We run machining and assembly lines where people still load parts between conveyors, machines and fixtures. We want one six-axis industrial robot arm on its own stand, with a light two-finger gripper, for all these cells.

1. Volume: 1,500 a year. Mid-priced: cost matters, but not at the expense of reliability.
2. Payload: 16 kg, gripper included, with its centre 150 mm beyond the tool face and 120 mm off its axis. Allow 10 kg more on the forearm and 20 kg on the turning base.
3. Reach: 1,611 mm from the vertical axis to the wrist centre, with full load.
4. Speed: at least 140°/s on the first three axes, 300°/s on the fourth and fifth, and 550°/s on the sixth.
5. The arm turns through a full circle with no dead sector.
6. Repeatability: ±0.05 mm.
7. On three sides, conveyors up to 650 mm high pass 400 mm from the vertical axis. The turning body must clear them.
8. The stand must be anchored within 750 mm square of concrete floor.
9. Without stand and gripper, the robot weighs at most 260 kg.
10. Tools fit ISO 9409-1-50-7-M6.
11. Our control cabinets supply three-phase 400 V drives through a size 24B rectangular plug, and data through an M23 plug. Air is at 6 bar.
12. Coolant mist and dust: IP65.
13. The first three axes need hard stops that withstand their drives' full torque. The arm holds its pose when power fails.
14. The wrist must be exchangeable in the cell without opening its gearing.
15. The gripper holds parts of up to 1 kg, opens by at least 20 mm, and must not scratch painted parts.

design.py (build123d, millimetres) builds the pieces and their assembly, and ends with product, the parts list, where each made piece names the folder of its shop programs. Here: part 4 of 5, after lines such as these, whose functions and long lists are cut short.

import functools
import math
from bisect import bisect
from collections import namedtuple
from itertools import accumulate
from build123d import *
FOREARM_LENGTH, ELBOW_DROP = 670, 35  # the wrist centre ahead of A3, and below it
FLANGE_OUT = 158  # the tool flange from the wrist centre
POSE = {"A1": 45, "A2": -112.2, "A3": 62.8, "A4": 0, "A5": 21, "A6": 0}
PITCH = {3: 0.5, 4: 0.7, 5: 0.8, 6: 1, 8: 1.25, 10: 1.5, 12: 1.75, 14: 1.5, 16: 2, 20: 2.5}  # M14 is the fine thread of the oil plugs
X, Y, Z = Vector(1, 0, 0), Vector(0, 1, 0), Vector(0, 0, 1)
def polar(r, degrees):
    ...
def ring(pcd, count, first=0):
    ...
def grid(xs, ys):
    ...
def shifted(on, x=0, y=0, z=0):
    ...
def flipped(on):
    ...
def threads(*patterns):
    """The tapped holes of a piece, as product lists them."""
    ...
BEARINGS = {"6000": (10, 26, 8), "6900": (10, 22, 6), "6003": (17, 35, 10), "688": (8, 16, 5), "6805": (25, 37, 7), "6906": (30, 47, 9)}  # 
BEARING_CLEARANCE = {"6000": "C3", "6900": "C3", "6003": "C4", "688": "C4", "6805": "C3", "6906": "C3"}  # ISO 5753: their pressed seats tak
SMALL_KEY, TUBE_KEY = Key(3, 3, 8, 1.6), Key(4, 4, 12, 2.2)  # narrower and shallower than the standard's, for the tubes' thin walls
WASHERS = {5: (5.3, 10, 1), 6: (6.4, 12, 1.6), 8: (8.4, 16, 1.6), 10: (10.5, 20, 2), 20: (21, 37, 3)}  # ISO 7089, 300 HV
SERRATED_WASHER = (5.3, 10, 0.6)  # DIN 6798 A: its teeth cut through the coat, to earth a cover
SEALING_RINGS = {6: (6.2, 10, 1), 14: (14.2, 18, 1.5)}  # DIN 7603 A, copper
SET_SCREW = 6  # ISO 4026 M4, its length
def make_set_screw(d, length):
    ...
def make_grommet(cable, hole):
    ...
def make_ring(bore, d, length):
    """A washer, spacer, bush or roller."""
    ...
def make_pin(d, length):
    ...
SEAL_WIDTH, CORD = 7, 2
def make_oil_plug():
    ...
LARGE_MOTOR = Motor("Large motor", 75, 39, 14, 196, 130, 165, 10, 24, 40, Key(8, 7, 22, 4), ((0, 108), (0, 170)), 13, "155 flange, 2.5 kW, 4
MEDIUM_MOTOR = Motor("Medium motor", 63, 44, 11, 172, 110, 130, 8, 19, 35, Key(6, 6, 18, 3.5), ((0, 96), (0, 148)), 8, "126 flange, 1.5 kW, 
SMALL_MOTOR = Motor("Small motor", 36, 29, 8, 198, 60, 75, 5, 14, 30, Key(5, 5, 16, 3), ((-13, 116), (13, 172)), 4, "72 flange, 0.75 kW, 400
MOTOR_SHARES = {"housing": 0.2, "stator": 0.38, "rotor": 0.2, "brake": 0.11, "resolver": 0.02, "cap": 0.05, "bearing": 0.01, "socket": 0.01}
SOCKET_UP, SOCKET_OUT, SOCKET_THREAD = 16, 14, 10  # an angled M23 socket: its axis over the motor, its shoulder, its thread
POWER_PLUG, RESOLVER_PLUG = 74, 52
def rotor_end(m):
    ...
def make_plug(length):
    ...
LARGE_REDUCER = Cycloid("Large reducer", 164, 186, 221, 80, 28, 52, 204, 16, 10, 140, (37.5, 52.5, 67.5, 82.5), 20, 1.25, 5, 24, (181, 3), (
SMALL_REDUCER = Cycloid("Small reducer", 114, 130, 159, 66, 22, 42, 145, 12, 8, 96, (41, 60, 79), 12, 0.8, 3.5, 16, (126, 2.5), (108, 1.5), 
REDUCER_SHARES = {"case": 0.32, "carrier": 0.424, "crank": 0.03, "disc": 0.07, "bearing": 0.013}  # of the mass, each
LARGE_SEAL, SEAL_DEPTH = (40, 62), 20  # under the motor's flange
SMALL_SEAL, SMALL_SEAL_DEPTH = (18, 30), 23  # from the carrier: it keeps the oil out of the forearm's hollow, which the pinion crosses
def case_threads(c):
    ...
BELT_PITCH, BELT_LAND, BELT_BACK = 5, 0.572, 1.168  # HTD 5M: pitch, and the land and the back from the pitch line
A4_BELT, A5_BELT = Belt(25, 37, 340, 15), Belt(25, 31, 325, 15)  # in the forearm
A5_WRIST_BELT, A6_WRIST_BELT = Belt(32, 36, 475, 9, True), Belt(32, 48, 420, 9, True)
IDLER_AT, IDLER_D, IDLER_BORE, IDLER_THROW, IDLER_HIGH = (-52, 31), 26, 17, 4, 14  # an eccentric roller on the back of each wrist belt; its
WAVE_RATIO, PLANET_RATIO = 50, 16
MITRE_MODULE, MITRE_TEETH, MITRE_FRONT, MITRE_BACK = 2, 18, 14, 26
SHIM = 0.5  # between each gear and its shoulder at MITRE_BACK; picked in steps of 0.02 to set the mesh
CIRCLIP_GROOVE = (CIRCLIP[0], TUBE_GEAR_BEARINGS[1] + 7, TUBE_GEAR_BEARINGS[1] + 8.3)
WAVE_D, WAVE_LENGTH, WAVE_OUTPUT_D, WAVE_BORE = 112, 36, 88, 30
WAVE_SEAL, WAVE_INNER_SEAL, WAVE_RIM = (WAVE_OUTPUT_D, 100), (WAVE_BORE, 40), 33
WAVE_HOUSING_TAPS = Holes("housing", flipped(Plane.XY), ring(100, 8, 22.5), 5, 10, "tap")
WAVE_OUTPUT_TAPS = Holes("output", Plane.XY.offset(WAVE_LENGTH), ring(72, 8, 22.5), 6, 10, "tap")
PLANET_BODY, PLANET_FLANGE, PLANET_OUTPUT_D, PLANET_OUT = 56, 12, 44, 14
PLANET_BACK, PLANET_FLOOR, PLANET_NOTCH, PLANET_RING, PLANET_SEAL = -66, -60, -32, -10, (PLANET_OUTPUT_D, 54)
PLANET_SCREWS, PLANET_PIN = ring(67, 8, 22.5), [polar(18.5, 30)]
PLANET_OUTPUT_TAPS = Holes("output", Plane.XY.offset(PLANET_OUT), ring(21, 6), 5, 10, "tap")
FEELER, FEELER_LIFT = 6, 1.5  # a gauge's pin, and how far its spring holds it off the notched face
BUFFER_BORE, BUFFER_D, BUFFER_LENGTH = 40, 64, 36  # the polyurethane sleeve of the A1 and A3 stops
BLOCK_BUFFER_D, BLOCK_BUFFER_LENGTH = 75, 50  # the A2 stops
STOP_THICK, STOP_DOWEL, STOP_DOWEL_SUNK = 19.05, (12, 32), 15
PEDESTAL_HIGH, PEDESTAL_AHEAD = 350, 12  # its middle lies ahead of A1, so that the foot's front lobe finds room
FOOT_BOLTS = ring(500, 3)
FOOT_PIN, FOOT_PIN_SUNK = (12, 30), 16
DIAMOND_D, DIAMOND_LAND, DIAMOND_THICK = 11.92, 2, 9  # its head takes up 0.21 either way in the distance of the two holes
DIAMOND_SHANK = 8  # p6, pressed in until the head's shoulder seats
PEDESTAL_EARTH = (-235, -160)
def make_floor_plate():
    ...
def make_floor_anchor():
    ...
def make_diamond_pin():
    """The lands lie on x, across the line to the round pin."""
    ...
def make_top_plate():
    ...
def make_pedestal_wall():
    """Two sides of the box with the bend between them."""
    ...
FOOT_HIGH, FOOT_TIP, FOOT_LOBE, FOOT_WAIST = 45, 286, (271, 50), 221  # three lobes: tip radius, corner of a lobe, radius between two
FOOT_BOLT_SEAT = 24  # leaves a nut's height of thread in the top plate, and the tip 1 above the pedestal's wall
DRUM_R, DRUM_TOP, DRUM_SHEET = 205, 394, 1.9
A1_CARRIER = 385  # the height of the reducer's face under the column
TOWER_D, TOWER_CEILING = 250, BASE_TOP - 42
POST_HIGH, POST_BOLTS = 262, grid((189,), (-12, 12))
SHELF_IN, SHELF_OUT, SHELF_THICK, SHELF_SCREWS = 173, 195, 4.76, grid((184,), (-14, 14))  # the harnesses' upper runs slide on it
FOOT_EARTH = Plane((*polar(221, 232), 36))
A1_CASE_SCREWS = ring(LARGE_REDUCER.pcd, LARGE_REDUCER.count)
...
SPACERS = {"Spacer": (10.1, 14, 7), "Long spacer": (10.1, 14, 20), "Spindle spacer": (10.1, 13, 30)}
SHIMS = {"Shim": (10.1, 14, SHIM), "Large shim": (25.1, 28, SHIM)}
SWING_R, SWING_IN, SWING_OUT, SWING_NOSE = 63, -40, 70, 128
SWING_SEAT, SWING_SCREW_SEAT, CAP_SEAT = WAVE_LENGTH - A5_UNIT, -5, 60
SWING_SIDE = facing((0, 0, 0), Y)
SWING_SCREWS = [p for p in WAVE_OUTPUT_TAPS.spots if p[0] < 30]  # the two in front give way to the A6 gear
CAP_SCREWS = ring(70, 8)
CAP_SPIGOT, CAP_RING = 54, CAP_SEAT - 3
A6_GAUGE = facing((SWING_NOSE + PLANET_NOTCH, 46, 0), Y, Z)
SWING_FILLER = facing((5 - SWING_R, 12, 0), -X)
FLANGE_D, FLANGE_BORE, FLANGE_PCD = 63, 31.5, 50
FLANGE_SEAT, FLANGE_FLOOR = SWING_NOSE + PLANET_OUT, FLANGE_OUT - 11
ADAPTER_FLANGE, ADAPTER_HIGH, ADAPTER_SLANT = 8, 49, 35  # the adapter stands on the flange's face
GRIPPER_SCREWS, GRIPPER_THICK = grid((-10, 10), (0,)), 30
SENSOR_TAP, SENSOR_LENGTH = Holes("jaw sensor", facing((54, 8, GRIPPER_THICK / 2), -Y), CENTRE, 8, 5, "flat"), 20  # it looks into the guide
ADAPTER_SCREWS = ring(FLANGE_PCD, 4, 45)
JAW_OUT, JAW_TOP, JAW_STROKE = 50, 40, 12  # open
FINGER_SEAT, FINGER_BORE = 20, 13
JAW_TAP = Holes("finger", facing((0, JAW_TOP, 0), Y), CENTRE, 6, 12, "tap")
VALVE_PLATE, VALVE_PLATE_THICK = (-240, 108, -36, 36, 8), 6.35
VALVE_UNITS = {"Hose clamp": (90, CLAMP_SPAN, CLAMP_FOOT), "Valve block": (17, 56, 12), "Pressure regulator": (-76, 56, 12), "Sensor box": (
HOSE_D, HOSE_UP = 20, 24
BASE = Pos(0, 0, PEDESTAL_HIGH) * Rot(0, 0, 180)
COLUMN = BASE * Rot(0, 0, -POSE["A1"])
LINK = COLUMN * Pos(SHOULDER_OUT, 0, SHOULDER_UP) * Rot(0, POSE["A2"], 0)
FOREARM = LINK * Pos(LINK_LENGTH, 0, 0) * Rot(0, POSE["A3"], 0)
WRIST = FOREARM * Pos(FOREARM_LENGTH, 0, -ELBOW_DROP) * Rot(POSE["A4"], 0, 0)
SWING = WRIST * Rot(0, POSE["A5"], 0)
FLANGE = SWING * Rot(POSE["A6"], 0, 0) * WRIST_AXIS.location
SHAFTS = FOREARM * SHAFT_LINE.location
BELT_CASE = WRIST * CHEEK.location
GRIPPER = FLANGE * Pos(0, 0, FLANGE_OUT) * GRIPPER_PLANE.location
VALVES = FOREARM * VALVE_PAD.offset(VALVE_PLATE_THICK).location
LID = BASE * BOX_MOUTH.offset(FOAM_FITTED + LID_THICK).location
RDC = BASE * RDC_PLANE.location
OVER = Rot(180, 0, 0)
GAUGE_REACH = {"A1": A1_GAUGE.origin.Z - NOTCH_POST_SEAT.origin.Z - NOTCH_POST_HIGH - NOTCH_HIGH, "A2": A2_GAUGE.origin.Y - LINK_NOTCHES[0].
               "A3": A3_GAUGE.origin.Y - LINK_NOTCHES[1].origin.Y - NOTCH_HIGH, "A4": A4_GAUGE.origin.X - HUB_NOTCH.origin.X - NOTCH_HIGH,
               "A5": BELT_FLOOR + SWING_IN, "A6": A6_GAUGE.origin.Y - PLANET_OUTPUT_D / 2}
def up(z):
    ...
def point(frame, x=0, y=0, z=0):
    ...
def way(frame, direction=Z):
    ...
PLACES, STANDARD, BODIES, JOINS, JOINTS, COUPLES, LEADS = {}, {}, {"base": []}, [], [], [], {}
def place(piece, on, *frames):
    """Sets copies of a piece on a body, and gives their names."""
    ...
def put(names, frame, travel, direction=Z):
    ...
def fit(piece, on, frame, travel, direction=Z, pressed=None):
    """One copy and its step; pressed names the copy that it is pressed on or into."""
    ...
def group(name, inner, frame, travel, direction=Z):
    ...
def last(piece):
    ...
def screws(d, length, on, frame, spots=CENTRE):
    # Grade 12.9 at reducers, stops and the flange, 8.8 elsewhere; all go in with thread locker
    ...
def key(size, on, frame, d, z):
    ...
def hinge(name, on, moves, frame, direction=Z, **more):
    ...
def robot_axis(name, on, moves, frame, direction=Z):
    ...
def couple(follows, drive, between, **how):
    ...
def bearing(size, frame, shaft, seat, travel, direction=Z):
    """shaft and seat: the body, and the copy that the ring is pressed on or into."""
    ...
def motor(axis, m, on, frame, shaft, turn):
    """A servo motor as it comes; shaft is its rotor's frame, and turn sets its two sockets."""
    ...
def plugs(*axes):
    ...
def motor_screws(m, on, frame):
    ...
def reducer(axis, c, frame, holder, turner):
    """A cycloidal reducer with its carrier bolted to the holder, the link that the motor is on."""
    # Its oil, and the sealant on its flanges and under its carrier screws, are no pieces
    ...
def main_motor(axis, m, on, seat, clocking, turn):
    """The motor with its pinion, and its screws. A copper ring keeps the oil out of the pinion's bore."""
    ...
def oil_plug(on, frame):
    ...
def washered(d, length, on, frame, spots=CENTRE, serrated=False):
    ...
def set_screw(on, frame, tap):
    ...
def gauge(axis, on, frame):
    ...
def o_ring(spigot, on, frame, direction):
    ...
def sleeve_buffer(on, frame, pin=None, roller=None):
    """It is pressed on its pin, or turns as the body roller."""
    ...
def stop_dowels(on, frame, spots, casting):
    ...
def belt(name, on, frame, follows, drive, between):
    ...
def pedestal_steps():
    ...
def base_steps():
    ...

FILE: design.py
def cover_steps():
    def row(angle, heights):
        return washered(5, 8 if heights is STRIP_SCREW_HEIGHTS else 12, "base", BASE * radial(DRUM_R, angle, FOOT_HIGH).location, grid(heights, (0,)), serrated=True)

    foot, outward = BASE * up(FOOT_HIGH), lambda angle: Vector(polar(1, angle))
    on_post, on_strip = cover_screws(DRUM_SPAN)
    front = [fit("Drum cover", "base", foot, 50), fit("Seam strip", "base", foot * Rot(0, 0, STRIP_ANGLE), 20, -X), *row(*on_strip)]
    return [*group("drum cover", front, BASE, 270, outward(sum(DRUM_SPAN) / 2)), *row(*on_post),
            fit("Rear cover", "base", foot, 270, outward(250)), fit("Service cover", "base", foot, 120, outward(sum(SERVICE_SPAN) / 2)),
            *[step for span in (REAR_SPAN, SERVICE_SPAN) for edge in cover_screws(span) for step in row(*edge)], *washered(6, 12, "base", BASE * Pos(PEDESTAL_EARTH))]


def column_steps():
    a1, a2, stop = COLUMN * up(A1_CARRIER), COLUMN * SHOULDER.offset(A2_CARRIER).location, COLUMN * A2_STOP.location
    robot_axis("A1", "base", "column", a1 * up(-40), -Z)
    robot_axis("A2", "column", "link arm", a2 * up(-40))
    column = [fit("Column", "column", COLUMN, 50), *sleeve_buffer("column", COLUMN * A1_PEG.location, roller="A1 buffer"), *oil_plug("column", COLUMN * A1_FILLER.location),
              *reducer("A1", LARGE_REDUCER, a1, "column", "base"), *reducer("A2", LARGE_REDUCER, a2, "column", "link arm"),
              *stop_dowels("column", stop, A2_STOP_DOWELS, "Column-1"), fit("A2 stop plate", "column", stop, 30), screws(16, 45, "column", stop * up(STOP_THICK), A2_STOP_SCREWS),
              *[fit("Block buffer", "column", stop * on.location, 25) for on in A2_BUFFERS]]
    return [*group("column", column, COLUMN, 120), screws(10, 60, "base", BASE * up(TOWER_CEILING + 2) * OVER, A1_CASE_SCREWS)]


def junction(on, frame):
    return [fit("Harness junction", on, frame, 30), screws(5, 40, on, frame * up(JUNCTION_HIGH), JUNCTION_SCREWS)]


def harness_clamp(on, frame):
    return [fit("Harness clamp", on, frame, 30), screws(4, 20, on, frame * up(CLAMP_FOOT), CLAMP_SCREWS)]


def harness_clip():
    clip = FOREARM * HARNESS_CLIP.location
    return [put(place("P-clip band", "forearm", clip) + place("P-clip liner", "forearm", clip), clip, 20), *washered(6, 16, "forearm", FOREARM * CLIP_SEAT.location * up(CLIP_LEGS))]


def case_screws(end):
    on, c, grip, _, _ = LINK_ENDS[end]
    return washered(c.screw, 65 if c is LARGE_REDUCER else 50, "link arm", LINK * on.offset(-grip).location * OVER, ring(c.pcd, c.count))


def shoulder_steps():
    link = [fit("Link arm", "link arm", LINK, 50),
            *[step for on, *_, floor in LINK_ENDS for x, y in OIL_PLUGS for step in oil_plug("link arm", LINK * shifted(flipped(on), x, y, floor - PLUG_SPOT_DEEP).location)],
            *[step for on in LINK_CLAMPS for step in harness_clamp("link arm", LINK * on.location)],
            *washered(6, 12, "link arm", LINK * LINK_EARTH.location),
            *[fit("Notch pin", "link arm", LINK * on.location, 15, pressed="Link arm-1") for on in LINK_NOTCHES]]
    return [*main_motor("A1", LARGE_MOTOR, "column", COLUMN * up(A1_MOTOR_SEAT), 180, 180),
            *main_motor("A2", LARGE_MOTOR, "column", COLUMN * SHOULDER.offset(A2_MOTOR_SEAT).location, 90, 0),
            *group("link arm", link, LINK, 120, -Y), *case_screws(0),
            *gauge("A1", "column", COLUMN * A1_GAUGE.location), *gauge("A2", "column", COLUMN * A2_GAUGE.location), *junction("column", COLUMN * COLUMN_JUNCTION.location),
            fit("Harness gland", "column", COLUMN * HOOD_MOUTH.location, 30, pressed="Column-1"),
            fit("Small grommet", "column", COLUMN * HOOD_OUTLET.offset(-2).location, 40, pressed="Column-1"), *plugs("A1", "A2"),
            {"put": place("Cable tie", "column", COLUMN * CABLE_TIE.location), "in_place": "tied"}]


def wrist_motor(axis, toward=None):
    """A belted motor stands at the inner end of its slots while the belt goes on. It is drawn out toward that angle, and then screwed tight."""
    frame, rotor = FOREARM * WRIST_MOTORS[axis].location, f"{axis} rotor"
    unit = [motor(axis, SMALL_MOTOR, "forearm", frame, frame, -90)]
    if toward:
        end, line = frame * up(-MOTOR_PULLEY_END), SHAFTS * up(WRIST_MOTORS[axis].origin.X + BELT_OUT) * Rot(0, 0, toward)
        unit = [*group(f"{axis} motor", [*unit, fit("Motor pulley", rotor, end, 35, -Z), set_screw(rotor, end, MOTOR_PULLEY_TAP)], frame, 50),
                belt(f"{axis} belt", "forearm", line, rotor, f"{axis} shaft", [last("Motor pulley"), f"{axis} shaft pulley-1"])]
    return [*unit, *motor_screws(SMALL_MOTOR, "forearm", frame)]


def belt_window(frame):
    slid_in = [[8 * v for v in way(frame)], [80 * v for v in way(FOREARM, -X)]]
    return [*[{"put": place(piece, "forearm", frame * up(z)), "path": slid_in} for piece, z in (("Window gasket", 0), ("Window cover", GASKET_FITTED))],
            screws(4, 12, "forearm", frame * up(GASKET_FITTED + LID_THICK), WINDOW_SCREWS)]


def forearm_steps():
    a3, stop = FOREARM * ELBOW.offset(A3_CARRIER).location, FOREARM * A3_STOP.location
    pin, bracket = stop * Pos(*A3_BUFFER_AT, STOP_THICK), FOREARM * BRACKET_SEAT.location
    robot_axis("A3", "link arm", "forearm", a3 * up(-33))
    hinge("A4 shaft", "forearm", "A4 shaft", SHAFTS * up(BULKHEAD))
    outer = [fit("A4 tube", "A4 shaft", SHAFTS, 50), bearing("6906", SHAFTS * up(BULKHEAD), ("A4 shaft", "A4 tube-1"), ("forearm", "Forearm-1"), 30, -Z),
             *[key(size, "A4 shaft", SHAFTS, d, z) for d, z, size in A4_TUBE.seats]]
    pulley = [fit("A4 shaft pulley", "A4 shaft", SHAFTS, 50), set_screw("A4 shaft", SHAFTS, *A4_SHAFT_PULLEY.taps)]  # the screw is tightened once the pulley is on its tube
    JOINS.append([last("Tube key"), "A4 tube-1", "press"])
    middle = [fit("A5 tube", "A5 shaft", SHAFTS, 50), bearing("6003", SHAFTS * up(-84), ("A5 shaft", "A5 tube-1"), ("A4 shaft", "A4 shaft pulley-1"), 30, -Z),
              *[key(size, "A5 shaft", SHAFTS, d, z) for d, z, size in A5_TUBE.seats], fit("A5 shaft pulley", "A5 shaft", SHAFTS, 30, -Z), set_screw("A5 shaft", SHAFTS, *A5_SHAFT_PULLEY.taps)]
    JOINS.append([last("Small key"), "A5 tube-1", "press"])
    inner = [fit("A6 rod", "A6 rotor", SHAFTS, 50), fit("Coupling", "A6 rotor", SHAFTS, 30, -Z),
             fit("Coupling pin", "A6 rotor", SHAFTS * COUPLING_HOLE.on.offset(-22).location, 25, pressed="Coupling-1")]
    JOINS.append(["Stop pin-1", "A3 stop plate-1", "weld"])  # a fillet of 8 all round
    bench = [fit("Forearm", "forearm", FOREARM, 50), fit("Small shaft seal", "forearm", a3 * up(SMALL_SEAL_DEPTH - SEAL_WIDTH), 35, -Z, "Forearm-1"),
             *reducer("A3", SMALL_REDUCER, a3, "forearm", "link arm"),
             *group("A4 shaft", outer, SHAFTS, 560, -Z), fit("Bore circlip", "forearm", FOREARM * BEARING_BACK.location, 100), *group("A4 pulley", pulley, SHAFTS, 100, -Z),
             *wrist_motor("A4", -90), *group("A5 shaft", middle, SHAFTS, 620, -Z), *wrist_motor("A5", 90),
             *group("A6 shaft", inner, SHAFTS, 660, -Z), *wrist_motor("A6"),
             fit("Rod sleeve", "A6 rotor", SHAFTS, 20), fit("Sleeve pin", "A6 rotor", SHAFTS * ROD_SLEEVE.holes[0].on.offset(-15).location, 20, pressed="Rod sleeve-1"),
             *[step for on in BELT_WINDOWS for step in belt_window(FOREARM * on.location)],
             *main_motor("A3", MEDIUM_MOTOR, "forearm", FOREARM * ELBOW.offset(A3_MOTOR_SEAT).location, -135, 180),
             *gauge("A3", "forearm", FOREARM * A3_GAUGE.location), *junction("forearm", FOREARM * FOREARM_JUNCTION.location),
             *stop_dowels("forearm", stop, A3_STOP_PADS, "Forearm-1"), *group("A3 stop", [fit("A3 stop plate", "forearm", stop, 30), fit("Stop pin", "forearm", pin, 20)], stop, 30),
             screws(10, 35, "forearm", stop * up(STOP_THICK), A3_STOP_SCREWS), *sleeve_buffer("forearm", pin * up(STOP_PIN_FOOT), "Stop pin-1"),
             fit("Harness bracket", "forearm", bracket, 20), screws(5, 12, "forearm", bracket * up(BRACKET_THICK), BRACKET_SCREWS), *harness_clamp("forearm", FOREARM * BRACKET_CLAMP.location),
             *harness_clip()]
    return [*group("forearm", bench, FOREARM, 120, Y), *case_screws(1), *plugs("A3", "A4", "A5", "A6")]


def shim(on, frame, travel, direction, piece="Shim"):
    """Behind the mitre gear whose apex is the frame's origin."""
    return fit(piece, on, frame * up(MITRE_BACK - SHIM), travel, direction)


def cross_shaft(axis, x, driver):
    """A cartridge with its shaft, bearings, mitre gear and pulley."""
    on, seat = f"{axis} cross shaft", BELT_CASE * Pos(x, 0)
    frame = seat * Rot(0, 0, 90)
    hinge(on, "wrist", on, seat * up(CROSS_BEARINGS[0]))
    cartridge, spindle = fit("Bearing cartridge", "wrist", seat, 50), fit("Cross shaft", on, frame, 50)
    shaft, housing = (on, last("Cross shaft")), ("wrist", last("Bearing cartridge"))
    inner = [spindle, key(SMALL_KEY, on, frame, *CROSS_SHAFT.seats[0][:2]), fit("Mitre gear", on, frame, 85), shim(on, frame, 75, Z),
             bearing("6000", frame * up(CROSS_BEARINGS[0]), shaft, housing, 75), fit("Long spacer", on, frame * up(CROSS_BEARINGS[0] + 8), 65)]
    unit = [cartridge, o_ring(CARTRIDGE_D, "wrist", seat * up(CARTRIDGE_RING), -Z), *group(f"{axis} cross shaft", inner, frame, 75, -Z), bearing("6000", frame * up(CROSS_BEARINGS[1]), shaft, housing, 45)]
    pulley = frame * up(CROSS_PULLEY) if axis == "A5" else frame * up(CROSS_TOP) * OVER
    couple(f"{axis} shaft" if axis == "A5" else "A6 rotor", on, [driver, last("Mitre gear")], ratio=1)
    return ([*group(f"{axis} cartridge", unit, seat, 80), screws(4, 12, "wrist", seat * up(CARTRIDGE_FLOOR + CARTRIDGE_FLANGE), CARTRIDGE_SCREWS)],
            [fit("Spacer", on, frame * up(CROSS_BEARINGS[1] + 8), 35), key(SMALL_KEY, on, frame, *CROSS_SHAFT.seats[1][:2]), fit("Cross shaft pulley", on, pulley, 30, Z if axis == "A5" else -Z),
             fit("Pulley washer", on, frame * up(CROSS_TOP), 10), screws(4, 10, on, frame * up(CROSS_TOP + 1))])


def idler(axis, z, drive):
    on, frame = f"{axis} idler", BELT_CASE * Pos(*IDLER_AT, z)
    hinge(on, "wrist", on, frame * up(IDLER_HIGH / 2))
    names = place("Idler hub", "wrist", frame) + place("Idler roller", on, frame)
    couple(on, drive, [names[1], f"{axis} wrist pulley-1"], belt=f"{axis} wrist belt-1", crossed=True)
    return put(names, frame, 30)


def wave_unit(frame, output, housing_on, output_on, input_on, shaft):
    names = place("Wave reducer housing", housing_on, frame) + place("Wave reducer seal", housing_on, frame * up(WAVE_RIM - SEAL_WIDTH))
    names += place("Wave reducer output", output_on, output) + place("Wave generator", input_on, frame)
    JOINS.append([names[-1], shaft, "press"])  # the key carries the torque
    return put(names, frame, 110)


def wrist_input_steps():
    """Root, A4 reducer and hub, with the three shafts that the forearm's drive."""
    a4, hub = SHAFTS * up(A4_UNIT), WRIST * WRIST_AXIS.offset(-FOREARM_LENGTH).location
    a5_gear, a6_gear = SHAFTS * up(A5_APEX) * OVER, SHAFTS * up(A6_APEX) * OVER
    robot_axis("A4", "forearm", "wrist", a4 * up(22))
    # Both inner shafts also run in the forearm
    hinge("A5 shaft", "wrist", "A5 shaft", hub * up(HUB_BEARINGS[0] + 3))
    hinge("A6 rotor", "wrist", "A6 rotor", hub * up(A6_INPUT_BEARINGS[1] + 2))
    in_hub, a6_shaft = (("A5 shaft", "Tube mitre gear-1"), ("wrist", "Wrist hub-1")), ("A6 rotor", "A6 input shaft-1")
    outer = [fit("A4 input shaft", "A4 shaft", SHAFTS, 50), bearing("6906", SHAFTS * up(A4_INPUT_BEARING), ("A4 shaft", "A4 input shaft-1"), ("forearm", "Wrist root-1"), 45),
             key(TUBE_KEY, "A4 shaft", SHAFTS, *A4_INPUT.seats[0][:2])]
    middle = [fit("Tube mitre gear", "A5 shaft", a5_gear, 50), shim("A5 shaft", a5_gear, 85, Z, "Large shim"), bearing("6805", hub * up(HUB_BEARINGS[0]), *in_hub, 85, -Z)]
    carrier = [fit("Wrist hub", "wrist", hub, 50), fit("Notch pin", "wrist", hub * HUB_NOTCH.location, 20, pressed="Wrist hub-1"),
               fit("Dowel pin", "wrist", hub * Pos(*BODY_PIN[0], SEAM - 7), 15, pressed="Wrist hub-1"), o_ring(HUB_SPIGOT, "wrist", hub * up(HUB_RING), Z),
               *group("A5 input gear", middle, hub, 85), bearing("6805", hub * up(HUB_BEARINGS[1]), *in_hub, 45, -Z), fit("Circlip", "A5 shaft", a5_gear * up(CIRCLIP_GROOVE[1]), 40)]
    inner = [fit("A6 input shaft", "A6 rotor", SHAFTS, 50), shim("A6 rotor", a6_gear, 35, -Z), key(SMALL_KEY, "A6 rotor", SHAFTS, *A6_INPUT_SHAFT.seats[1][:2]),
             fit("Mitre gear", "A6 rotor", a6_gear, 35, -Z, a6_shaft[1]), bearing("688", SHAFTS * up(A6_INPUT_BEARINGS[1]), a6_shaft, ("wrist", "Wrist body-1"), 10),
             bearing("688", SHAFTS * up(A6_INPUT_BEARINGS[0]), a6_shaft, in_hub[0], 30, -Z), key(SMALL_KEY, "A6 rotor", SHAFTS, *A6_INPUT_SHAFT.seats[0][:2])]
    JOINS.append([last("Small key"), a6_shaft[1], "press"])
    couple("A4 shaft", "A4", ["Wave generator-1", "Wave reducer output-1"], ratio=-WAVE_RATIO, unit=True)
    return [fit("Wrist root", "forearm", SHAFTS, 50), *group("A4 input", outer, SHAFTS, 150), wave_unit(a4, hub * up(A4_UNIT), "forearm", "wrist", "A4 shaft", "A4 input shaft-1"),
            screws(5, 20, "forearm", a4 * up(-ROOT_WALL) * OVER, WAVE_HOUSING_TAPS.spots), fit("A4 input seal", "wrist", a4 * up(22), 90, pressed="Wave reducer output-1"),
            fit("Hub seal", "forearm", SHAFTS * up(HUB_SEAL_SEAT), 30, pressed="Wrist root-1"), *group("wrist hub", carrier, hub, 80),
            screws(6, 55, "wrist", hub * HUB_HOLES[1].on.location, WAVE_OUTPUT_TAPS.spots), *group("A6 input", inner, SHAFTS, 30), *gauge("A4", "forearm", SHAFTS * A4_GAUGE.location)]

def wrist_steps():
    """The whole wrist is built, shimmed and greased on the bench."""
    a5, along = BELT_CASE * up(A5_UNIT) * OVER, WRIST * WRIST_AXIS.location
    side, nose, across = SWING * SWING_SIDE.location, SWING * WRIST_AXIS.location, SWING * CHEEK.location
    planet, sun, cover = nose * up(SWING_NOSE), nose * Rot(0, 0, 90), BELT_CASE * up(CHEEK_OUT + GASKET_FITTED)
    order = [*wrist_input_steps(), fit("Wrist body", "wrist", WRIST, 90, X), screws(6, 35, "wrist", along * up(BODY_SCREW_SEAT), BODY_SCREWS),
             *[fit("Wrist buffer", "wrist", WRIST * on.location, 10) for on in A5_BUFFERS], *oil_plug("wrist", WRIST * BODY_FILLER.location)]
    robot_axis("A5", "wrist", "swing", a5 * up(22))
    robot_axis("A6", "swing", "flange", planet)
    hinge("A5 input", "wrist", "A5 input", BELT_CASE * up(A5_UNIT + 4))
    hinge("A6 spindle", "swing", "A6 spindle", BELT_CASE * up(-MITRE_BACK - 4))
    hinge("A6 input", "swing", "A6 input", nose * up(50))
    (a5_cartridge, a5_pulley), (a6_cartridge, a6_pulley) = cross_shaft("A5", A5_CROSS, "Tube mitre gear-1"), cross_shaft("A6", A6_CROSS, "Mitre gear-1")
    in_pulley = ("A5 input", "A5 wrist pulley-1")
    pulley = [fit("A5 wrist pulley", "A5 input", BELT_CASE, 50), bearing("6900", BELT_CASE * up(SPINDLE_BEARINGS[0]), ("A6 spindle", None), in_pulley, 15, -Z),
              fit("Spindle spacer", "A6 spindle", BELT_CASE * up(SPINDLE_BEARINGS[0] + 6), 40), bearing("6900", BELT_CASE * up(SPINDLE_BEARINGS[1]), ("A6 spindle", None), in_pulley, 15)]
    swing = [fit("Swing housing", "swing", SWING, 50), *oil_plug("swing", SWING * SWING_FILLER.location)]
    order += [*a5_cartridge, *a6_cartridge, bearing("6906", BELT_CASE * up(A5_UNIT), in_pulley, ("wrist", "Wrist body-1"), 40, -Z), *group("A5 input", pulley, BELT_CASE, 60),
              key(TUBE_KEY, "A5 input", BELT_CASE, WAVE_BORE, A5_WRIST_PULLEY.keyed), wave_unit(a5, side * up(-A5_UNIT), "wrist", "swing", *in_pulley),
              screws(5, 14, "wrist", BELT_CASE * up(A5_SCREW_SEAT), WAVE_HOUSING_TAPS.spots), *gauge("A5", "wrist", WRIST * A5_GAUGE.location), *a5_pulley, *a6_pulley,
              *group("swing housing", swing, SWING, 130, Y), screws(6, 25, "swing", side * up(SWING_SCREW_SEAT), SWING_SCREWS)]
    unit = place("Gearbox housing", "swing", planet) + place("Gearbox seal", "swing", planet * up(PLANET_FLANGE - SEAL_WIDTH))
    unit += place("Gearbox output", "flange", FLANGE * up(SWING_NOSE)) + place("Gearbox input", "A6 input", sun * up(SWING_NOSE))
    gearbox = [put(unit, nose, 50), o_ring(PLANET_BODY, "swing", planet * up(PLANET_RING), -Z), shim("A6 input", sun, 20, -Z),
               key(SMALL_KEY, "A6 input", sun, *CROSS_SHAFT.seats[0][:2]), fit("Mitre gear", "A6 input", sun, 20, -Z, "Gearbox input-1")]
    driven = last("Mitre gear")
    spindle = [fit("A6 spindle", "A6 spindle", across, 50), key(SMALL_KEY, "A6 spindle", across, *A6_SPINDLE.seats[0][:2]), fit("Mitre gear", "A6 spindle", side, 25, pressed="A6 spindle-1"),
               shim("A6 spindle", side, 15, Z), bearing("6000", side * up(MITRE_BACK), ("A6 spindle", "A6 spindle-1"), ("swing", "Swing cap-1"), 15)]
    cap = [fit("Swing cap", "swing", side, 50), o_ring(CAP_SPIGOT, "swing", side * up(CAP_RING), -Z)]
    order += [*group("A6 gearbox", gearbox, nose, 130), screws(4, 16, "swing", planet * up(PLANET_FLANGE - 4), PLANET_SCREWS),
              *group("A6 spindle", spindle, side, 170), *group("swing cap", cap, side, 60), screws(4, 12, "swing", side * up(CAP_SEAT + 4), CAP_SCREWS),
              belt("A5 wrist belt", "wrist", BELT_CASE * up(A5_BELT_LINE) * Rot(0, 0, 180), "A5 cross shaft", "A5 input", ["Cross shaft pulley-1", "A5 wrist pulley-1"]),
              idler("A5", BELT_FLOOR, "A5 input"), key(SMALL_KEY, "A6 spindle", across, *A6_SPINDLE.seats[1][:2]), fit("A6 wrist pulley", "A6 spindle", across, 25),
              fit("Pulley washer", "A6 spindle", across * up(A6_PULLEY_FLOOR), 10), screws(4, 10, "A6 spindle", across * up(A6_PULLEY_FLOOR + 1)),
              belt("A6 wrist belt", "wrist", BELT_CASE * up(A6_BELT_LINE) * Rot(0, 0, 180), "A6 cross shaft", "A6 spindle", ["Cross shaft pulley-2", "A6 wrist pulley-1"]),
              idler("A6", BELT_FLOOR + IDLER_HIGH, "A6 spindle"), screws(6, 40, "wrist", BELT_CASE * up(BELT_FLOOR + 2 * IDLER_HIGH), IDLER_SCREW),
              fit("Cover gasket", "wrist", BELT_CASE * up(CHEEK_OUT), 30), fit("Belt cover", "wrist", cover, 30), screws(4, 20, "wrist", cover * up(COVER_SEAT), COVER_SCREWS),
              fit("Blanking plug", "wrist", cover * COVER_PORT.on.location, 10, pressed="Belt cover-1"), *gauge("A6", "swing", SWING * A6_GAUGE.location),
              fit("Flange pin", "flange", FLANGE * Pos(*PLANET_PIN[0], FLANGE_SEAT - 6), 15, pressed="Gearbox output-1"),
              fit("Tool flange", "flange", FLANGE, 20), screws(5, 14, "flange", FLANGE * up(FLANGE_FLOOR), PLANET_OUTPUT_TAPS.spots)]
    couple("A5 input", "A5", ["Wave generator-2", "Wave reducer output-2"], ratio=WAVE_RATIO, unit=True)
    couple("A6 input", "A6", ["Gearbox input-1", "Gearbox output-1"], ratio=PLANET_RATIO, unit=True)
    couple("A6 spindle", "A6 input", [last("Mitre gear"), driven], ratio=1)
    return [*group("wrist", order, SHAFTS, 180),  # its screws are laid into the flutes from the side
            *[{"put": screws(6, 20, "forearm", SHAFTS * up(ROOT_SCREW_SEAT), [spot])["put"], "path": [[30 * v for v in way(SHAFTS, to)] for to in (Z, Vector(spot))]} for spot in ROOT_SCREWS]]


def tool_steps():
    face = FLANGE * up(FLANGE_OUT)
    order = [fit("Dowel pin", "flange", face * Pos(FLANGE_PCD / 2, 0, -6), 15, pressed="Tool flange-1"), fit("Tool adapter", "flange", face, 20),
             screws(6, 16, "flange", face * up(ADAPTER_FLANGE), ADAPTER_SCREWS)]
    unit, fingers = place("Gripper body", "flange", GRIPPER), []
    for on, s in (("left jaw", 1), ("right jaw", -1)):
        jaw = GRIPPER * Pos(s * JAW_OUT, 0, GRIPPER_THICK / 2)
        unit += place("Gripper jaw", on, jaw)
        seat = jaw * JAW_TAP.on.offset(FINGER_SEAT).location
        fingers += [fit("Finger", on, jaw * JAW_TAP.on.location, 20), fit("Washer M6", on, seat, 75), {**screws(6, 30, on, seat * up(WASHERS[6][2])), "travel": 105}]
        JOINTS.append({"name": on, "type": "slide", "on": "flange", "moves": on, "at": point(jaw), "axis": way(GRIPPER, X * -s), "range": [0, JAW_STROKE]})
    order += [put(unit, GRIPPER, 30), screws(5, 40, "flange", GRIPPER * up(GRIPPER_THICK), GRIPPER_SCREWS), *fingers, fit("Jaw sensor", "flange", GRIPPER * SENSOR_TAP.on.location, 10),
              fit("Valve plate", "forearm", VALVES * up(-VALVE_PLATE_THICK), 30), screws(6, 14, "forearm", VALVES, VALVE_PLATE_SCREWS)]
    for name, (x, span, high) in VALVE_UNITS.items():
        order += [fit(name, "forearm", VALVES * Pos(x, 0), 30), screws(4, 16, "forearm", VALVES * Pos(x, 0, high), grid((0,), (-span / 2, span / 2)))]
    return order


ORDER = [*pedestal_steps(), *group("base", base_steps() + column_steps(), BASE, 60),
         *[{"put": place(piece, "base", BASE * Pos(x, y, FOOT_BOLT_SEAT + z)), "path": [[0, 0, 70], [100 * v for v in way(BASE, Vector(x, y))]]}
           for piece, z in (("Washer M20", 0), ("Foot bolt", WASHERS[20][2])) for x, y in FOOT_BOLTS],
         *shoulder_steps(), *forearm_steps(), *wrist_steps(), *cover_steps(), *tool_steps()]


# ---------------------------------------------------------------- cables and hoses


def via(on, frame, *spots):
    """Points of a cable's way on one body: x, y, z, and its direction where that is given."""
    return [(on, Vector(point(frame, *p[:3])), Vector(way(frame, Vector(p[3]))) if len(p) > 3 else None) for p in spots]


def cable(d, *legs, finish="black rubber"):
    bodies, spots, ways = (list(column) for column in zip(*[stop for leg in legs for stop in leg]))
    chords = [b - a for a, b in zip(spots, spots[1:])]
    for k, (a, b) in enumerate(zip(chords, chords[1:]), 1):
        ways[k] = (a / a.length ** 2 + b / b.length ** 2).normalized() if ways[k] is None else ways[k]
    for k, near in ((0, 1), (-1, -2)):
        chord = chords[k].normalized()
        ways[k] = chord * 2 * chord.dot(ways[near]) - ways[near] if ways[k] is None else ways[k]
    return {"d": d, "finish": finish, "through": [[on, [round(v, 2) for v in p], [round(v, 4) for v in w]] for on, p, w in zip(bodies, spots, ways)]}


def motor_lead(axis, kind, *spots):
    on, plug = LEADS[axis, kind]
    d, length = (9 if on == "column" else 8, POWER_PLUG) if kind == "Power" else (6, RESOLVER_PLUG)
    return cable(d, via(on, plug, (0, 0, length, Z)), via(on, COLUMN if on == "column" else FOREARM, *spots))


LOOP_ANGLE, LOOP_R, UPPER_RUN_R = 47, 158, 186  # the loop rolls inside the posts, from the grommets to the stop's rib; the upper runs pass outside the stop lever
SHELF_TOP = FOOT_HIGH + POST_HIGH + SHELF_THICK
COLUMN_RUN, ARM_RUN = SHELF_TOP + COLUMN_HARNESS / 2 + 3, SHELF_TOP + COLUMN_HARNESS + ARM_HARNESS / 2 + 3  # one is tied on top of the other
LOOP_MIDDLE = (FOOT_HIGH + ARM_HARNESS / 2 + 1 + ARM_RUN) / 2  # one loop lies inside the other, and their lower runs lie on the foot
HARNESS_BEND, SLEEVE_END = (-262, 0), -280  # in the connector housing, where power leads, resolver leads and the air tube join


def through_base(grommet, high):
    """From the connector housing into the drum, and round the tower in a loop that rolls as A1 turns."""
    out, r = grommet.origin.Z, high - LOOP_MIDDLE
    loop = [(*polar(LOOP_R, a), LOOP_MIDDLE - polar(r, t)[0], (*polar(polar(1, t)[0], a - 90), polar(1, t)[1])) for t in range(0, 181, 45) for a in [LOOP_ANGLE - math.degrees(polar(r, t)[1] / LOOP_R)]]
    return [*via("base", BASE, (SLEEVE_END, 0, out, X), (*HARNESS_BEND, out, X)), *via("base", BASE * grommet.location, (0, 0, -14, Z), (0, 0, 0, Z)),
            *via("base", BASE, (*polar(LOOP_R + 2, 100), (out + LOOP_MIDDLE - r) / 2), *loop)]


def clamped(on):
    return [(*on.from_local_coords((x, 0, HOSE_UP)), X) for x in (-14, 14)]


def board_lead(spot, hole, *inside, d=3):
    """A lead's cores, without their jacket, from a plug on the resolver board over its edge and through the housing's wall."""
    top = BOARD_UP + BOARD_THICK + 6
    return cable(d, via("base", RDC, (*spot, top, Z), ((spot[0] + hole[0]) / 2, (spot[1] + hole[1]) / 2, top + math.dist(spot, hole) / 2), (*hole, top, -Z), (*hole, -13, -Z)), via("base", BASE, *inside))


# Supply, drives and stop circuit. The cabinet is left out.
#   3 x 400 V mains, 16 A -> rectifier -> 600 V link, 25 A -> six servo drives, through the motor cable, the size 24B connector and two sleeved harnesses:
#     A1 and A2: 8 A, 24 A peak, drives of 32 A, 2.5 mm2, in the column's harness.  A3: 4.5 A, 14 A peak, drive of 16 A, 1.5 mm2, in the arm's harness.
#     A4, A5 and A6: 2.2 A, 7 A peak, drives of 8 A, 1 mm2, in the arm's harness.  Each power lead holds three phases, earth and the brake's pair; its plug bears 28 A.
#   24 V, 6 A, from the cabinet's brake supply -> brake output -> six spring brakes of 0.5 to 0.9 A, in the same leads.
#   24 V, 0.5 A, from the cabinet's logic supply, through the data cable -> resolver board, whose two switching regulators make 5 V (0.2 A) and 12 V (0.1 A) for the resolvers' excitation.
#     Six resolvers and six winding sensors -> resolver leads -> harnesses -> J2 to J7 on the board -> RS-485 in the data cable -> control computer.
#   24 V, 0.5 A, from the cabinet's I/O module, in the arm's harness -> sensor box -> two valve coils.
#   Air at 6 bar -> union in the connector plate -> tube in the arm's harness -> regulator -> valves -> two tubes in the tool hose -> both sides of the gripper's piston.
#   Stop buttons, guard door and enabling switch act on two channels of the cabinet's safety board, which drops the main contactors and the brake output.
#   Protective earth: 16 mm2 to a screw of its own on the connector plate, on bare metal. The cores in the power leads earth column and forearm through the motors' bare flanges;
#     the link arm, which has no motor, has its own lead. Straps lead on to the foot and the pedestal; housing and posts are screwed to the foot on bare metal, and the covers have serrated washers.
#   The harnesses part at the M23 plugs, at their modules of the size 24B connector and at the board's plugs; grommets, gland and clamps are split.
#   Leads and tubes that run on inside a harness are drawn only as far as its sleeve
CABLES = [
    cable(22, via("base", LID * Pos(MOTOR_SOCKET_AT), (0, -82, HAN_GLAND, -Y)), via("base", BASE, (-432, 62, -110), (-437, 94, -262), (-510, 170, 11 - PEDESTAL_HIGH, (-1, 1, 0)))),
    cable(9, via("base", LID * Pos(DATA_SOCKET_AT), (0, 0, 8 + RESOLVER_PLUG, Z)), via("base", BASE, (-453, -26, 63), (-408, 56, -110), (-420, 103, -267), (-498, 182, 4.5 - PEDESTAL_HIGH, (-1, 1, 0)))),
    cable(6, via("base", LID * Pos(EARTH_AT), (0, 0, 7.6, Z)), via("base", BASE, (-415, -22, 130), (-416, -8, 30), (-432, 42, -110), (-441, 78, -264), (-521, 159, 3 - PEDESTAL_HIGH, (-1, 1, 0)))),
    # earth straps of 16 mm2, from the connector plate to the foot and on to the pedestal
    cable(6, via("base", LID * Pos(EARTH_AT), (0, 0, 7.6, Z)), via("base", BASE, (-385, -72, 150), (-330, -125, 95), (-205, -165, 78)), via("base", BASE * FOOT_EARTH.location, (0, 0, 7.6, -Z))),
    cable(6, via("base", BASE * FOOT_EARTH.location, (0, 0, 7.6, Z)), via("base", BASE, (-187, -176, 66)), via("base", BASE, (*PEDESTAL_EARTH, 7.6, -Z))),
    # air, from the floor through the union into the arm's harness
    cable(6, via("base", BASE, (-528, 152, 3 - PEDESTAL_HIGH, (1, -1, 0)), (-449, 71, -264), (-437, 29, -113), (-421, -1, 29), (-394, 1, 116)),
          via("base", LID * Pos(AIR_AT), (0, 0, 14, -Z), (0, 0, -14, -Z)), via("base", BASE, (*HARNESS_BEND, HARNESS_OUT[0].origin.Z + 10)), finish="#5aa7dc plastic"),
    cable(4, via("link arm", LINK * LINK_EARTH.location, (0, 0, 7.6, Z), (14, -8, 28), (36, -27, 24))),  # the link arm's earth
    # the six power leads, from the motor cable's socket into the sleeves
    *[cable(d, via("base", BASE, (BOX_REAR - 17, y - MOTOR_SOCKET_AT[0], on.origin.Z + z, X), (SLEEVE_END, y, on.origin.Z + z, X)))
      for on, d, across in zip(HARNESS_OUT, (8, 9), ((-5, 5), (0,))) for y, z in grid(across, (-5, 5))],
    # the arm's harness: round the far side of the column, through the link arm between two clamps, in a free bow beside the elbow to the bracket,
    # back along the forearm through its clip, and in a loop over the wrist motors
    cable(ARM_HARNESS, through_base(HARNESS_OUT[0], ARM_RUN), via("column", COLUMN * HOOD_MOUTH.location, *[(0, 0, z, Z) for z in (-145, -60, 24)]),
          via("column", COLUMN, (-160, -170, 475), (-60, -262, 495), (125, -280, 555)),
          via("link arm", LINK, (20, -235, 25), *clamped(LINK_CLAMPS[0]), (187, -194, 0), (240, -161, 0), (350, -135, 0, X), (466, -153, 0), (519, -186, 0), *clamped(LINK_CLAMPS[1])),
          via("forearm", FOREARM, (-8, -216, -1), (21, -265, 61), (73, -324, 93), (149, -353, 86), (221, -327, 51), (255, -258, 19)),
          via("forearm", FOREARM * BRACKET_CLAMP.location, *clamped(Plane.XY)), via("forearm", FOREARM, (251, -103, 16), (226, -65, 42), (181, -46, 76), (110, -48, 97), (20, -60, 98)),
          via("forearm", FOREARM * HARNESS_CLIP.location, (0, 0, CLIP_UP, -Y)),
          via("forearm", FOREARM, (-167, -58, 97), (-250, -63, 105), (-321, -35, 111), (-354, 33, 114), (-328, 104, 114), (-258, 137, 110), (-162, 108, 83), (-114, 83, 16), (-102, 68, -64))),
    # the column's harness
    cable(COLUMN_HARNESS, through_base(HARNESS_OUT[1], COLUMN_RUN), via("column", COLUMN, (*polar(UPPER_RUN_R, 140), COLUMN_RUN), (-182, 14, 348), (-187, -16, 396), (-196, -7, 434)),
          via("column", COLUMN * HOOD_OUTLET.location, (0, 0, -15, Z), (0, 0, 0, Z)), via("column", COLUMN, (-168, 72, 490)), via("column", COLUMN * CABLE_TIE.location, (0, 0, 2, Z)),
          via("column", COLUMN, (-23, 157, 452))),
    motor_lead("A1", "Power", (-64, 131, 554), (-18, 146, 512), (-8, 152, 464)), motor_lead("A1", "Resolver", (-88, 104, 602), (-60, 138, 560), (-18, 156, 515), (-8, 162, 464)),
    motor_lead("A2", "Power", (129, 148, 587), (80, 121, 589), (44, 122, 548), (12, 150, 464)),
    motor_lead("A2", "Resolver", (150, 195, 582), (120, 154, 580), (82, 129, 582), (52, 131, 544), (14, 160, 464)),
    motor_lead("A3", "Power", (-133, 140, -42), (-118, 108, -68), (-93, 79, -73)), motor_lead("A3", "Resolver", (-138, 188, -45), (-130, 130, -88), (-93, 79, -94)),
    motor_lead("A4", "Power", (-115, 60, -99)), motor_lead("A4", "Resolver", (-150, 58, -140), (-100, 68, -104)),
    motor_lead("A5", "Power", (-143, 55, 43), (-130, 57, -15), (-112, 57, -64)), motor_lead("A5", "Resolver", (-190, 52, 44, X), (-154, 62, 10), (-140, 72, -42), (-115, 74, -78)),
    motor_lead("A6", "Power", (-115, 60, -70)), motor_lead("A6", "Resolver", (-190, 52, -48, X), (-115, 60, -87)),
    *[board_lead((x, y), (math.copysign(61, x), y / 4), (HARNESS_BEND[0] + y / 2, 6, HARNESS_OUT[x > 0 and y >= 0].origin.Z + math.copysign(4, x))) for x, y in RESOLVER_HEADERS],
    board_lead(DATA_HEADER, (-65, 0), (-272, 50, 76), (-292, -10, 76), (BOX_REAR + 2, -DATA_SOCKET_AT[0], BOX_MIDDLE + DATA_SOCKET_AT[1], -X), d=4),
    # the tool hose, with a slack loop beside the wrist
    cable(HOSE_D, via("forearm", VALVES, (55, 0, HOSE_UP, X), (106, 0, HOSE_UP, X)), via("forearm", FOREARM, (291, 66, 22), (366, 92, -42), (448, 80, -87), (525, 76, -82)),
          via("forearm", WRIST, (-91, 84, -1), (-86, 105, 49), (-120, 165, 87), (-149, 233, 45), (-108, 255, -40)), via("wrist", WRIST, (-11, 176, -101), (84, 115, -136)),
          via("flange", GRIPPER, (0, -66, GRIPPER_THICK / 2))),
    cable(3, via("flange", GRIPPER * SENSOR_TAP.on.location, (0, 0, SENSOR_LENGTH, Z)), via("flange", GRIPPER, (56, -58, 13), (36, -92, 4), (0, -88, -2))),  # the jaw sensor's lead joins the tool hose
    *[cable(6, via("forearm", VALVES, *spots), finish="#5aa7dc plastic") for spots in (
        ((-76, 11, 56, Z), (-28, 11, 88), (19, 11, 45, -Z)), ((-112, 0, 36, -X), (-160, 32, 28), (-200, 74, -5), (-227, 105, -50)))],
    *[cable(4, via("forearm", VALVES, (x, 0, 53, Z), (x + 22, s * 6, 76), (-125, s * 24, 55), (-70, s * 28, 40), (-21, s * 11, 36)), finish="grey plastic") for x, s in ((-192, 1), (-208, -1))],
    cable(5, via("forearm", VALVES, (-234, 0, 28, -X), (-265, -18, 5), (-272, -54, -46)), finish="grey plastic")]

# ---------------------------------------------------------------- pieces

ORANGE, BLACK, CAST, BAR, SHAFTING, GEAR_STEEL = "#e2622f paint", "#1b1b1e paint", "aluminium A356", "aluminium 6061-T6", "steel C45", "case-hardening steel 16MnCr5"
MADE = {  # the foundry heat-treats the aluminium castings to T6 before they are machined
    "Floor plate": ("mild steel S235", ORANGE), "Top plate": ("mild steel S235", ORANGE), "Pedestal wall": ("mild steel S235", ORANGE),
    "Base frame": ("ductile iron", ORANGE), "Cover post": ("aluminium 6063-T6", "aluminium"), "Drum cover": ("steel DC01", BLACK), "Service cover": ("steel DC01", BLACK),
    "Rear cover": ("steel DC01", BLACK), "Seam strip": ("aluminium 6063-T6", "aluminium"),
    "Stop lever": ("structural steel S355", "zinc steel"), "Connector housing": (CAST, BLACK), "Connector plate": ("aluminium 5052-H32", BLACK),
    "Plate gasket": ("foam", "black rubber"), "Resolver box": (CAST, "#343438 paint"), "Box gasket": ("rubber NBR", "black rubber"), "Resolver board": ("FR4", "green plastic"),
    "Column": (CAST, ORANGE), "Link arm": (CAST, ORANGE), "Forearm": (CAST, ORANGE), "Large pinion": (GEAR_STEEL, "steel"), "Small pinion": (GEAR_STEEL, "steel"),
    "A4 tube": (SHAFTING, "steel"), "A5 tube": (SHAFTING, "steel"), "A6 rod": (SHAFTING, "steel"), "Coupling": (SHAFTING, "steel"),
    "A4 shaft pulley": (SHAFTING, "steel"), "A5 shaft pulley": (SHAFTING, "steel"), "Wrist root": (CAST, ORANGE), "Wrist hub": (BAR, "grey aluminium"),
    "Wrist body": (CAST, ORANGE), "Belt cover": (CAST, ORANGE), "Cover gasket": ("rubber NBR", "#9fd8c0 plastic"), "Bearing cartridge": (BAR, "aluminium"),
    "Cross shaft": (SHAFTING, "steel"), "Mitre gear": (GEAR_STEEL, "steel"), "Tube mitre gear": (GEAR_STEEL, "steel"), "A5 wrist pulley": (SHAFTING, "steel"),
    "A6 wrist pulley": (SHAFTING, "steel"), "A6 spindle": (SHAFTING, "steel"), "Swing housing": (CAST, ORANGE), "Swing cap": (BAR, ORANGE),
    "Tool flange": (SHAFTING, "blackened steel"), "Gauge holder": ("mild steel S235", "zinc steel"), "Notch pin": ("stainless steel 303", "stainless steel"),
    "Tool adapter": (BAR, "aluminium"), "Finger": ("acetal (POM)", "#ddd5c4 plastic"), "Valve plate": ("aluminium 5052-H32", "aluminium"),
    "A4 input shaft": (SHAFTING, "steel"), "A6 input shaft": (SHAFTING, "steel"), "Rod sleeve": (SHAFTING, "steel"),
    "Window cover": ("aluminium 5052-H32", ORANGE), "Window gasket": ("rubber NBR", "black rubber"), "Harness shelf": ("aluminium 5052-H32", "aluminium"), "Notch post": ("aluminium 6063-T6", BLACK),
    "A2 stop plate": ("structural steel S355", ORANGE), "A3 stop plate": ("structural steel S355", ORANGE), "Stop pin": ("structural steel S355", ORANGE),
    "Harness bracket": ("mild steel S235", ORANGE)}


def bought(what, material, finish, grams, *threaded):
    return {"bought": what, "material": material, "finish": finish, "grams": round(grams, 1), **({"threads": list(threaded)} if threaded else {})}


def thread(male, d, pitch, start, end):
    return {"male": male, "d": d, "pitch": pitch, "from": start, "to": end}


def stud(d, length):
    return thread(True, d, PITCH[d], (0, 0, 0), (0, 0, -length))


def motor_pieces(m):
    looks = {"housing": ("aluminium", "#26272b paint"), "cap": ("aluminium", "#26272b paint"), "stator": ("steel", "copper"), "socket": ("zinc", "nickel")}
    threaded = {"rotor": threads(rotor_end(m)), "socket": [thread(True, 23, 1, (SOCKET_OUT, 0, SOCKET_UP), (SOCKET_OUT + SOCKET_THREAD, 0, SOCKET_UP))]}
    return {f"{m.name} {part}": bought(f"AC servo motor, {m.rating}, with resolver, thermal protector and 24 V brake", *looks.get(part, ("steel", "steel")), 1000 * m.kg * share, *threaded.get(part, ()))
            for part, share in MOTOR_SHARES.items()}


def reducer_pieces(c):
    return {**{f"{c.name} {part}": bought(f"cycloidal reducer, {c.flange} flange, {c.rating}", "alloy steel", "grey steel" if part == "case" else "steel", 1000 * c.kg * share,
                                          *(threads(case_threads(c)) if part == "case" else ())) for part, share in REDUCER_SHARES.items()},
            **{f"O ring {bore}x{cord}": {"bought": f"ORING {bore}x{cord}"} for bore, cord in (c.face_ring, c.case_ring)}}


WAVE_UNIT = f"strain wave reducer, flat hollow unit 32 with crossed roller bearing, {WAVE_RATIO} to 1, 53 N m at 2000 rpm, 75 lasting, 151 peak"
PLANET_UNIT = f"planetary gearbox with flange output, {PLANET_RATIO} to 1, 44 N m, backlash under 1 arcmin, with zeroing notch"
IDLER_UNIT = f"eccentric tension roller {IDLER_D} x 10 with sealed ball bearing"
RING_SPIGOTS = (CARTRIDGE_D, CAP_SPIGOT, PLANET_BODY, HUB_SPIGOT)
SHAFT_SEALS = {"Large shaft seal": LARGE_SEAL, "Small shaft seal": SMALL_SEAL, "Hub seal": HUB_SEAL, "A4 input seal": WAVE_INNER_SEAL}
GRIPPER_UNIT, MOTOR_CONNECTOR = "parallel gripper with double-acting pneumatic cylinder, 12 mm a jaw, 140 N at 6 bar", "rectangular connector, size 24B, 500 V 35 A"
PIECES = {
    **{name: {"folder": name.lower().replace(" ", "_"), "material": material, "finish": finish} for name, (material, finish) in MADE.items()},
    **motor_pieces(LARGE_MOTOR), **motor_pieces(MEDIUM_MOTOR), **motor_pieces(SMALL_MOTOR), **reducer_pieces(LARGE_REDUCER), **reducer_pieces(SMALL_REDUCER),
    "Wave reducer housing": bought(WAVE_UNIT, "alloy steel", "grey steel", 1200, *threads(WAVE_HOUSING_TAPS)),
    "Wave reducer output": bought(WAVE_UNIT, "alloy steel", "steel", 650, *threads(WAVE_OUTPUT_TAPS)),
    "Wave generator": bought(WAVE_UNIT, "bearing steel", "steel", 350),
    "Wave reducer seal": bought(WAVE_UNIT, "rubber", "black rubber", 20), "Gearbox seal": bought(PLANET_UNIT, "rubber", "black rubber", 8),
    "Idler hub": bought(IDLER_UNIT, "steel", "steel", 23), "Idler roller": bought(IDLER_UNIT, "steel", "steel", 23),
    "Gearbox housing": bought(PLANET_UNIT, "alloy steel", ORANGE, 800),
    "Gearbox output": bought(PLANET_UNIT, "alloy steel", "steel", 400, *threads(PLANET_OUTPUT_TAPS)),
    "Gearbox input": bought(PLANET_UNIT, "alloy steel", "steel", 100),
    **{name: {**bought(f"timing belt round-tooth 5 mm, {b.width} wide, endless, {b.length} long, {b.length // BELT_PITCH} teeth", "rubber", "black rubber", b.length * b.width / 250), "flexible": True}
       for name, b in (("A4 belt", A4_BELT), ("A5 belt", A5_BELT), ("A5 wrist belt", A5_WRIST_BELT), ("A6 wrist belt", A6_WRIST_BELT))},
    **{name: bought(f"timing pulley HTD 5M, {b.driver} teeth, {b.width} mm belt, bore {bore}, keyway", "steel", "steel", grams, *threads(MOTOR_PULLEY_TAP) * ("Motor" in name))
       for name, b, bore, grams in (("Motor pulley", A4_BELT, 14, 165), ("Cross shaft pulley", A5_WRIST_BELT, 10, 215))},
    **{f"Bearing {size} {part} ring": {"bought": "ball bearing 6906 2RS, 30 x 47 x 9" if size == "6906" else f"BEARING {size}", "clearance": BEARING_CLEARANCE[size], "material": "steel", "finish": "steel"}
       for size in BEARINGS for part in ("inner", "outer")},
    **{name: bought(f"rotary shaft seal {d} x {bore} x {SEAL_WIDTH}, type A, nbr", "rubber", "black rubber", (bore ** 2 - d ** 2) / 120) for name, (d, bore) in SHAFT_SEALS.items()},
    **{f"O ring {d - 3}x{CORD}": {"bought": f"ORING {d - 3}x{CORD}"} for d in RING_SPIGOTS},
    **{name: bought(f"parallel key DIN6885 A {k.width} x {k.high} x {k.length}, steel C45", "steel", "steel", k.width * k.high * k.length / 135) for name, k in (("Small key", SMALL_KEY), ("Tube key", TUBE_KEY))},
    **{name: bought(f"{kind} {bore} x {d} x {length}", "steel", "steel", (d * d - bore * bore) * length / 162)
       for kind, sizes in (("spacer sleeve", SPACERS), ("shim ring", SHIMS)) for name, (bore, d, length) in sizes.items()},
    "Circlip": {**bought("retaining ring DIN 471 25 x 1.2", "spring steel", "blackened steel", 1.9), "flexible": True},
    "Bore circlip": {**bought("bore circlip DIN 472 47 x 1.75, groove 49.5 x 1.85", "spring steel", "blackened steel", 6.5), "flexible": True},
    "Serrated washer": bought("serrated lock washer DIN 6798 A 5.3", "spring steel", "zinc steel", 0.3),
    "Blanking plug": bought(f"blanking grommet {COVER_PORT.d}, nbr", "rubber", "black rubber", 5),
    "Buffer washer": bought("large washer 8.4 x 50 x 3", "steel", "zinc steel", 45),
    "Cable tie": {**bought("cable tie 4.8 x 120", "PA6", "light grey plastic", 0.6), "flexible": True},
    "Jaw sensor": bought("inductive proximity sensor M8x1, 24 V, with its lead", "brass", "nickel", 9, thread(True, 8, 1, (0, 0, 0), (0, 0, -4))),
    "Gasket stop": bought("spacer ring 5.3 x 9 x 2", "steel", "zinc steel", 0.7),
    "Pulley washer": bought("large washer 4.3 x 16 x 1", "steel", "zinc steel", 1.5),
    "Oil plug": bought("screw plug DIN908 M14x1.5, steel, hexagon socket 6", "steel", "zinc steel", 19, stud(14, 12)),
    "Shoulder screw": bought("shoulder screw 20 x 20, M16, 12.9", "steel", "blackened steel", 140, stud(16, 22)),
    "Stop buffer": bought(f"polyurethane buffer sleeve {BUFFER_BORE} x {BUFFER_D} x {BUFFER_LENGTH}, 90 Shore A", "rubber", "black rubber", 85),

    "Block buffer": bought(f"polyurethane stop buffer {BLOCK_BUFFER_D} x {BLOCK_BUFFER_LENGTH} on a steel base, stud M10, 625 J at 62 kN", "rubber", "black rubber", 360, stud(10, 20)),
    "Wrist buffer": bought("rubber buffer 15 x 10, stud M4", "rubber", "black rubber", 4, stud(4, 6)),
    **{f"{axis} gauge cartridge": bought(f"gauge cartridge M8 with cap and sprung pin {FEELER} x {reach:g}", "steel", "stainless steel", 22 + reach / 5, stud(8, 7)) for axis, reach in GAUGE_REACH.items()},
    "Power plug": bought("M23 power plug, 6 poles, 630 V 28 A", "zinc", "nickel", 130, thread(False, 23, 1, (0, 0, 0), (0, 0, SOCKET_THREAD + 1))),
    "Resolver plug": bought("M23 signal plug, 12 poles", "zinc", "nickel", 85, thread(False, 23, 1, (0, 0, 0), (0, 0, SOCKET_THREAD + 1))),
    "Motor cable socket": bought(MOTOR_CONNECTOR, "aluminium", "#8d8c82 paint", 420),
    "Motor cable hood": bought(MOTOR_CONNECTOR, "aluminium", "#8d8c82 paint", 520),
    "Data socket": bought("M23 panel socket, 12 poles", "zinc", "nickel", 60, stud(14, 8), thread(True, 23, 1, (0, 0, 8), (0, 0, 8 + SOCKET_THREAD))),
    "Standoff": bought("hexagon standoff M3 x 8, male and female", "brass", "brass", 1.6, stud(3, 6), thread(False, 3, 0.5, (0, 0, BOARD_UP), (0, 0, 2))),
    "Harness gland": bought(f"strain relief grommet {ARM_HARNESS} x {HOOD_BORE}, chloroprene", "rubber", "black rubber", 50),
    **{name: bought(f"cable grommet sleeve {d} x {hole}, chloroprene", "rubber", "black rubber", hole / 6)
       for name, d, hole in (("Large grommet", ARM_HARNESS, LARGE_GROMMET), ("Small grommet", COLUMN_HARNESS, SMALL_GROMMET))},
    "Air union": bought("bulkhead push-in union for 6 mm tube, M14x1.5, 10 bar", "brass", "nickel", 22, stud(14, 14)),
    "Harness junction": bought("moulded harness breakout with strain relief", "PA6", "black plastic", 70),
    "Gripper body": bought(GRIPPER_UNIT, "aluminium", "aluminium", 620, thread(False, 8, 1, tuple(SENSOR_TAP.on.origin), tuple(SENSOR_TAP.on.offset(-SENSOR_TAP.depth).origin))),
    "Gripper jaw": bought(GRIPPER_UNIT, "steel", "grey steel", 70, *threads(JAW_TAP)),
    **{name: bought(f"conduit clamp, {d} mm", "PA6", "black plastic", 35) for name, d in (("Hose clamp", HOSE_D), ("Harness clamp", ARM_HARNESS))},
    "P-clip band": bought(P_CLIP, "zinc steel", "zinc steel", 17), "P-clip liner": bought(P_CLIP, "rubber", "black rubber", 3.8),
    "Valve block": bought("valve block, two 5/2 solenoid valves, 24 V 2 W", "aluminium", "aluminium", 420),
    "Pressure regulator": bought("pressure regulator G1/8, 10 bar", "aluminium", "aluminium", 260),
    "Sensor box": bought("sensor distribution box, three M12 sockets, 24 V", "PA6", "light grey plastic", 120),
    "Foot bolt": {"bought": "ISO4017 M20x45", "finish": "blackened steel"},
    "Diamond pin": bought(f"diamond locating pin, head {DIAMOND_D}, shank {DIAMOND_SHANK} p6, {FOOT_PIN[1]} long, hardened and ground", "steel", "steel", 13),
    "Floor anchor": bought("bonded concrete anchor 12 mm with its nut and washer", "steel", "zinc steel", 55),
    **{f"Washer M{d}": {"bought": f"ISO7089 M{d}", "finish": "zinc steel" if d <= 6 else "blackened steel"} for d in WASHERS}, "Set screw": {"bought": f"ISO4026 M4x{SET_SCREW}"}, "Flange pin": {"bought": "ISO2338 4x10"},
    **{f"Sealing ring {d}": bought(f"flat sealing ring DIN 7603 {d} x {across} x {thick}, copper", "copper", "copper", d / 12) for d, (_, across, thick) in SEALING_RINGS.items()},
    "Foot pin": {"bought": "ISO2338 12x30"}, "Dowel pin": {"bought": "ISO2338 6x14"}, "Coupling pin": {"bought": "ISO2338 3x20"}, "Sleeve pin": {"bought": "ISO2338 3x14"},
    "Stop dowel": {"bought": "ISO2338 {}x{}".format(*STOP_DOWEL)}, "Post stud": {"bought": "ISO4026 M10x25"}, "Shelf screw": {"bought": "ISO7380 M5x12"}, **STANDARD}

# the motor's copy, and the torque at the joint in N m, rated and peak, as motor and gearing allow
DRIVES = {"A1": ("Large motor", 1, 1000, 2500), "A2": ("Large motor", 2, 1000, 2500), "A3": ("Medium motor", 1, 410, 1020),
          "A4": ("Small motor", 1, 75, 150), "A5": ("Small motor", 2, 75, 150), "A6": ("Small motor", 3, 40, 70)}


def move(seconds, grip=0, **axes):
    return {"move": {**{name: round(value - POSE[name], 1) for name, value in axes.items()}, "left jaw": grip, "right jaw": grip}, "seconds": seconds}


def copies(piece, shape):
    return [frame * shape for frame in PLACES[piece]]


if __name__ == "__main__":
    assembly = Compound(children=[
        *copies("Pedestal wall", make_pedestal_wall()),  # Pedestal wall
        *copies("Floor plate", make_floor_plate()),  # Floor plate
        *copies("Top plate", make_top_plate()),  # Top plate
        *copies("Floor anchor", make_floor_anchor()),  # Floor anchor
        *copies("Foot pin", make_pin(*FOOT_PIN)),  # Foot pin
        *copies("Diamond pin", make_diamond_pin()),  # Diamond pin
        *copies("Connector housing", make_connector_housing()),  # Connector housing
        *copies("Standoff", make_standoff()),  # Standoff
        *copies("Resolver board", make_resolver_board()),  # Resolver board
        *copies("Box gasket", make_box_gasket()),  # Box gasket
        *copies("Resolver box", make_resolver_box()),  # Resolver box
        *copies("Plate gasket", make_plate_gasket()),  # Plate gasket
        *copies("Gasket stop", make_ring(5.3, GASKET_STOP, FOAM_FITTED)),  # Gasket stop
        *copies("Connector plate", make_connector_plate()),  # Connector plate
        *copies("Serrated washer", make_ring(*SERRATED_WASHER)),  # Serrated washer
        *copies("Motor cable socket", make_motor_cable_socket()),  # Motor cable socket
        *copies("Motor cable hood", make_motor_cable_hood()),  # Motor cable hood
        *copies("Data socket", make_data_socket()),  # Data socket
        *copies("Resolver plug", make_plug(RESOLVER_PLUG)),  # Resolver plug
        *copies("Washer M6", make_ring(*WASHERS[6])),  # Washer M6
        *copies("Washer M5", make_ring(*WASHERS[5])),  # Washer M5
        *copies("Washer M8", make_ring(*WASHERS[8])),  # Washer M8
        *copies("Washer M10", make_ring(*WASHERS[10])),  # Washer M10
        *copies("Air union", make_air_union()),  # Air union
        *copies("Large grommet", make_grommet(ARM_HARNESS, LARGE_GROMMET)),  # Large grommet
        *copies("Small grommet", make_grommet(COLUMN_HARNESS, SMALL_GROMMET)),  # Small grommet
        *copies("Base frame", make_base_frame()),  # Base frame
        *copies("Sealing ring 14", make_ring(*SEALING_RINGS[14])),  # Sealing ring 14
        *copies("Oil plug", make_oil_plug()),  # Oil plug
        *copies("Washer M20", make_ring(*WASHERS[20])),  # Washer M20
        *copies("Stop lever", make_stop_lever()),  # Stop lever
        *copies("Shoulder screw", make_shoulder_screw(20)),  # Shoulder screw
        *copies("Cover post", make_cover_post()),  # Cover post
        *copies("Harness shelf", make_harness_shelf()),  # Harness shelf
        *copies("Shelf screw", make_button_screw()),  # Shelf screw
        *copies("Post stud", make_set_screw(10, 25)),  # Post stud
        *copies("Notch post", make_notch_post()),  # Notch post
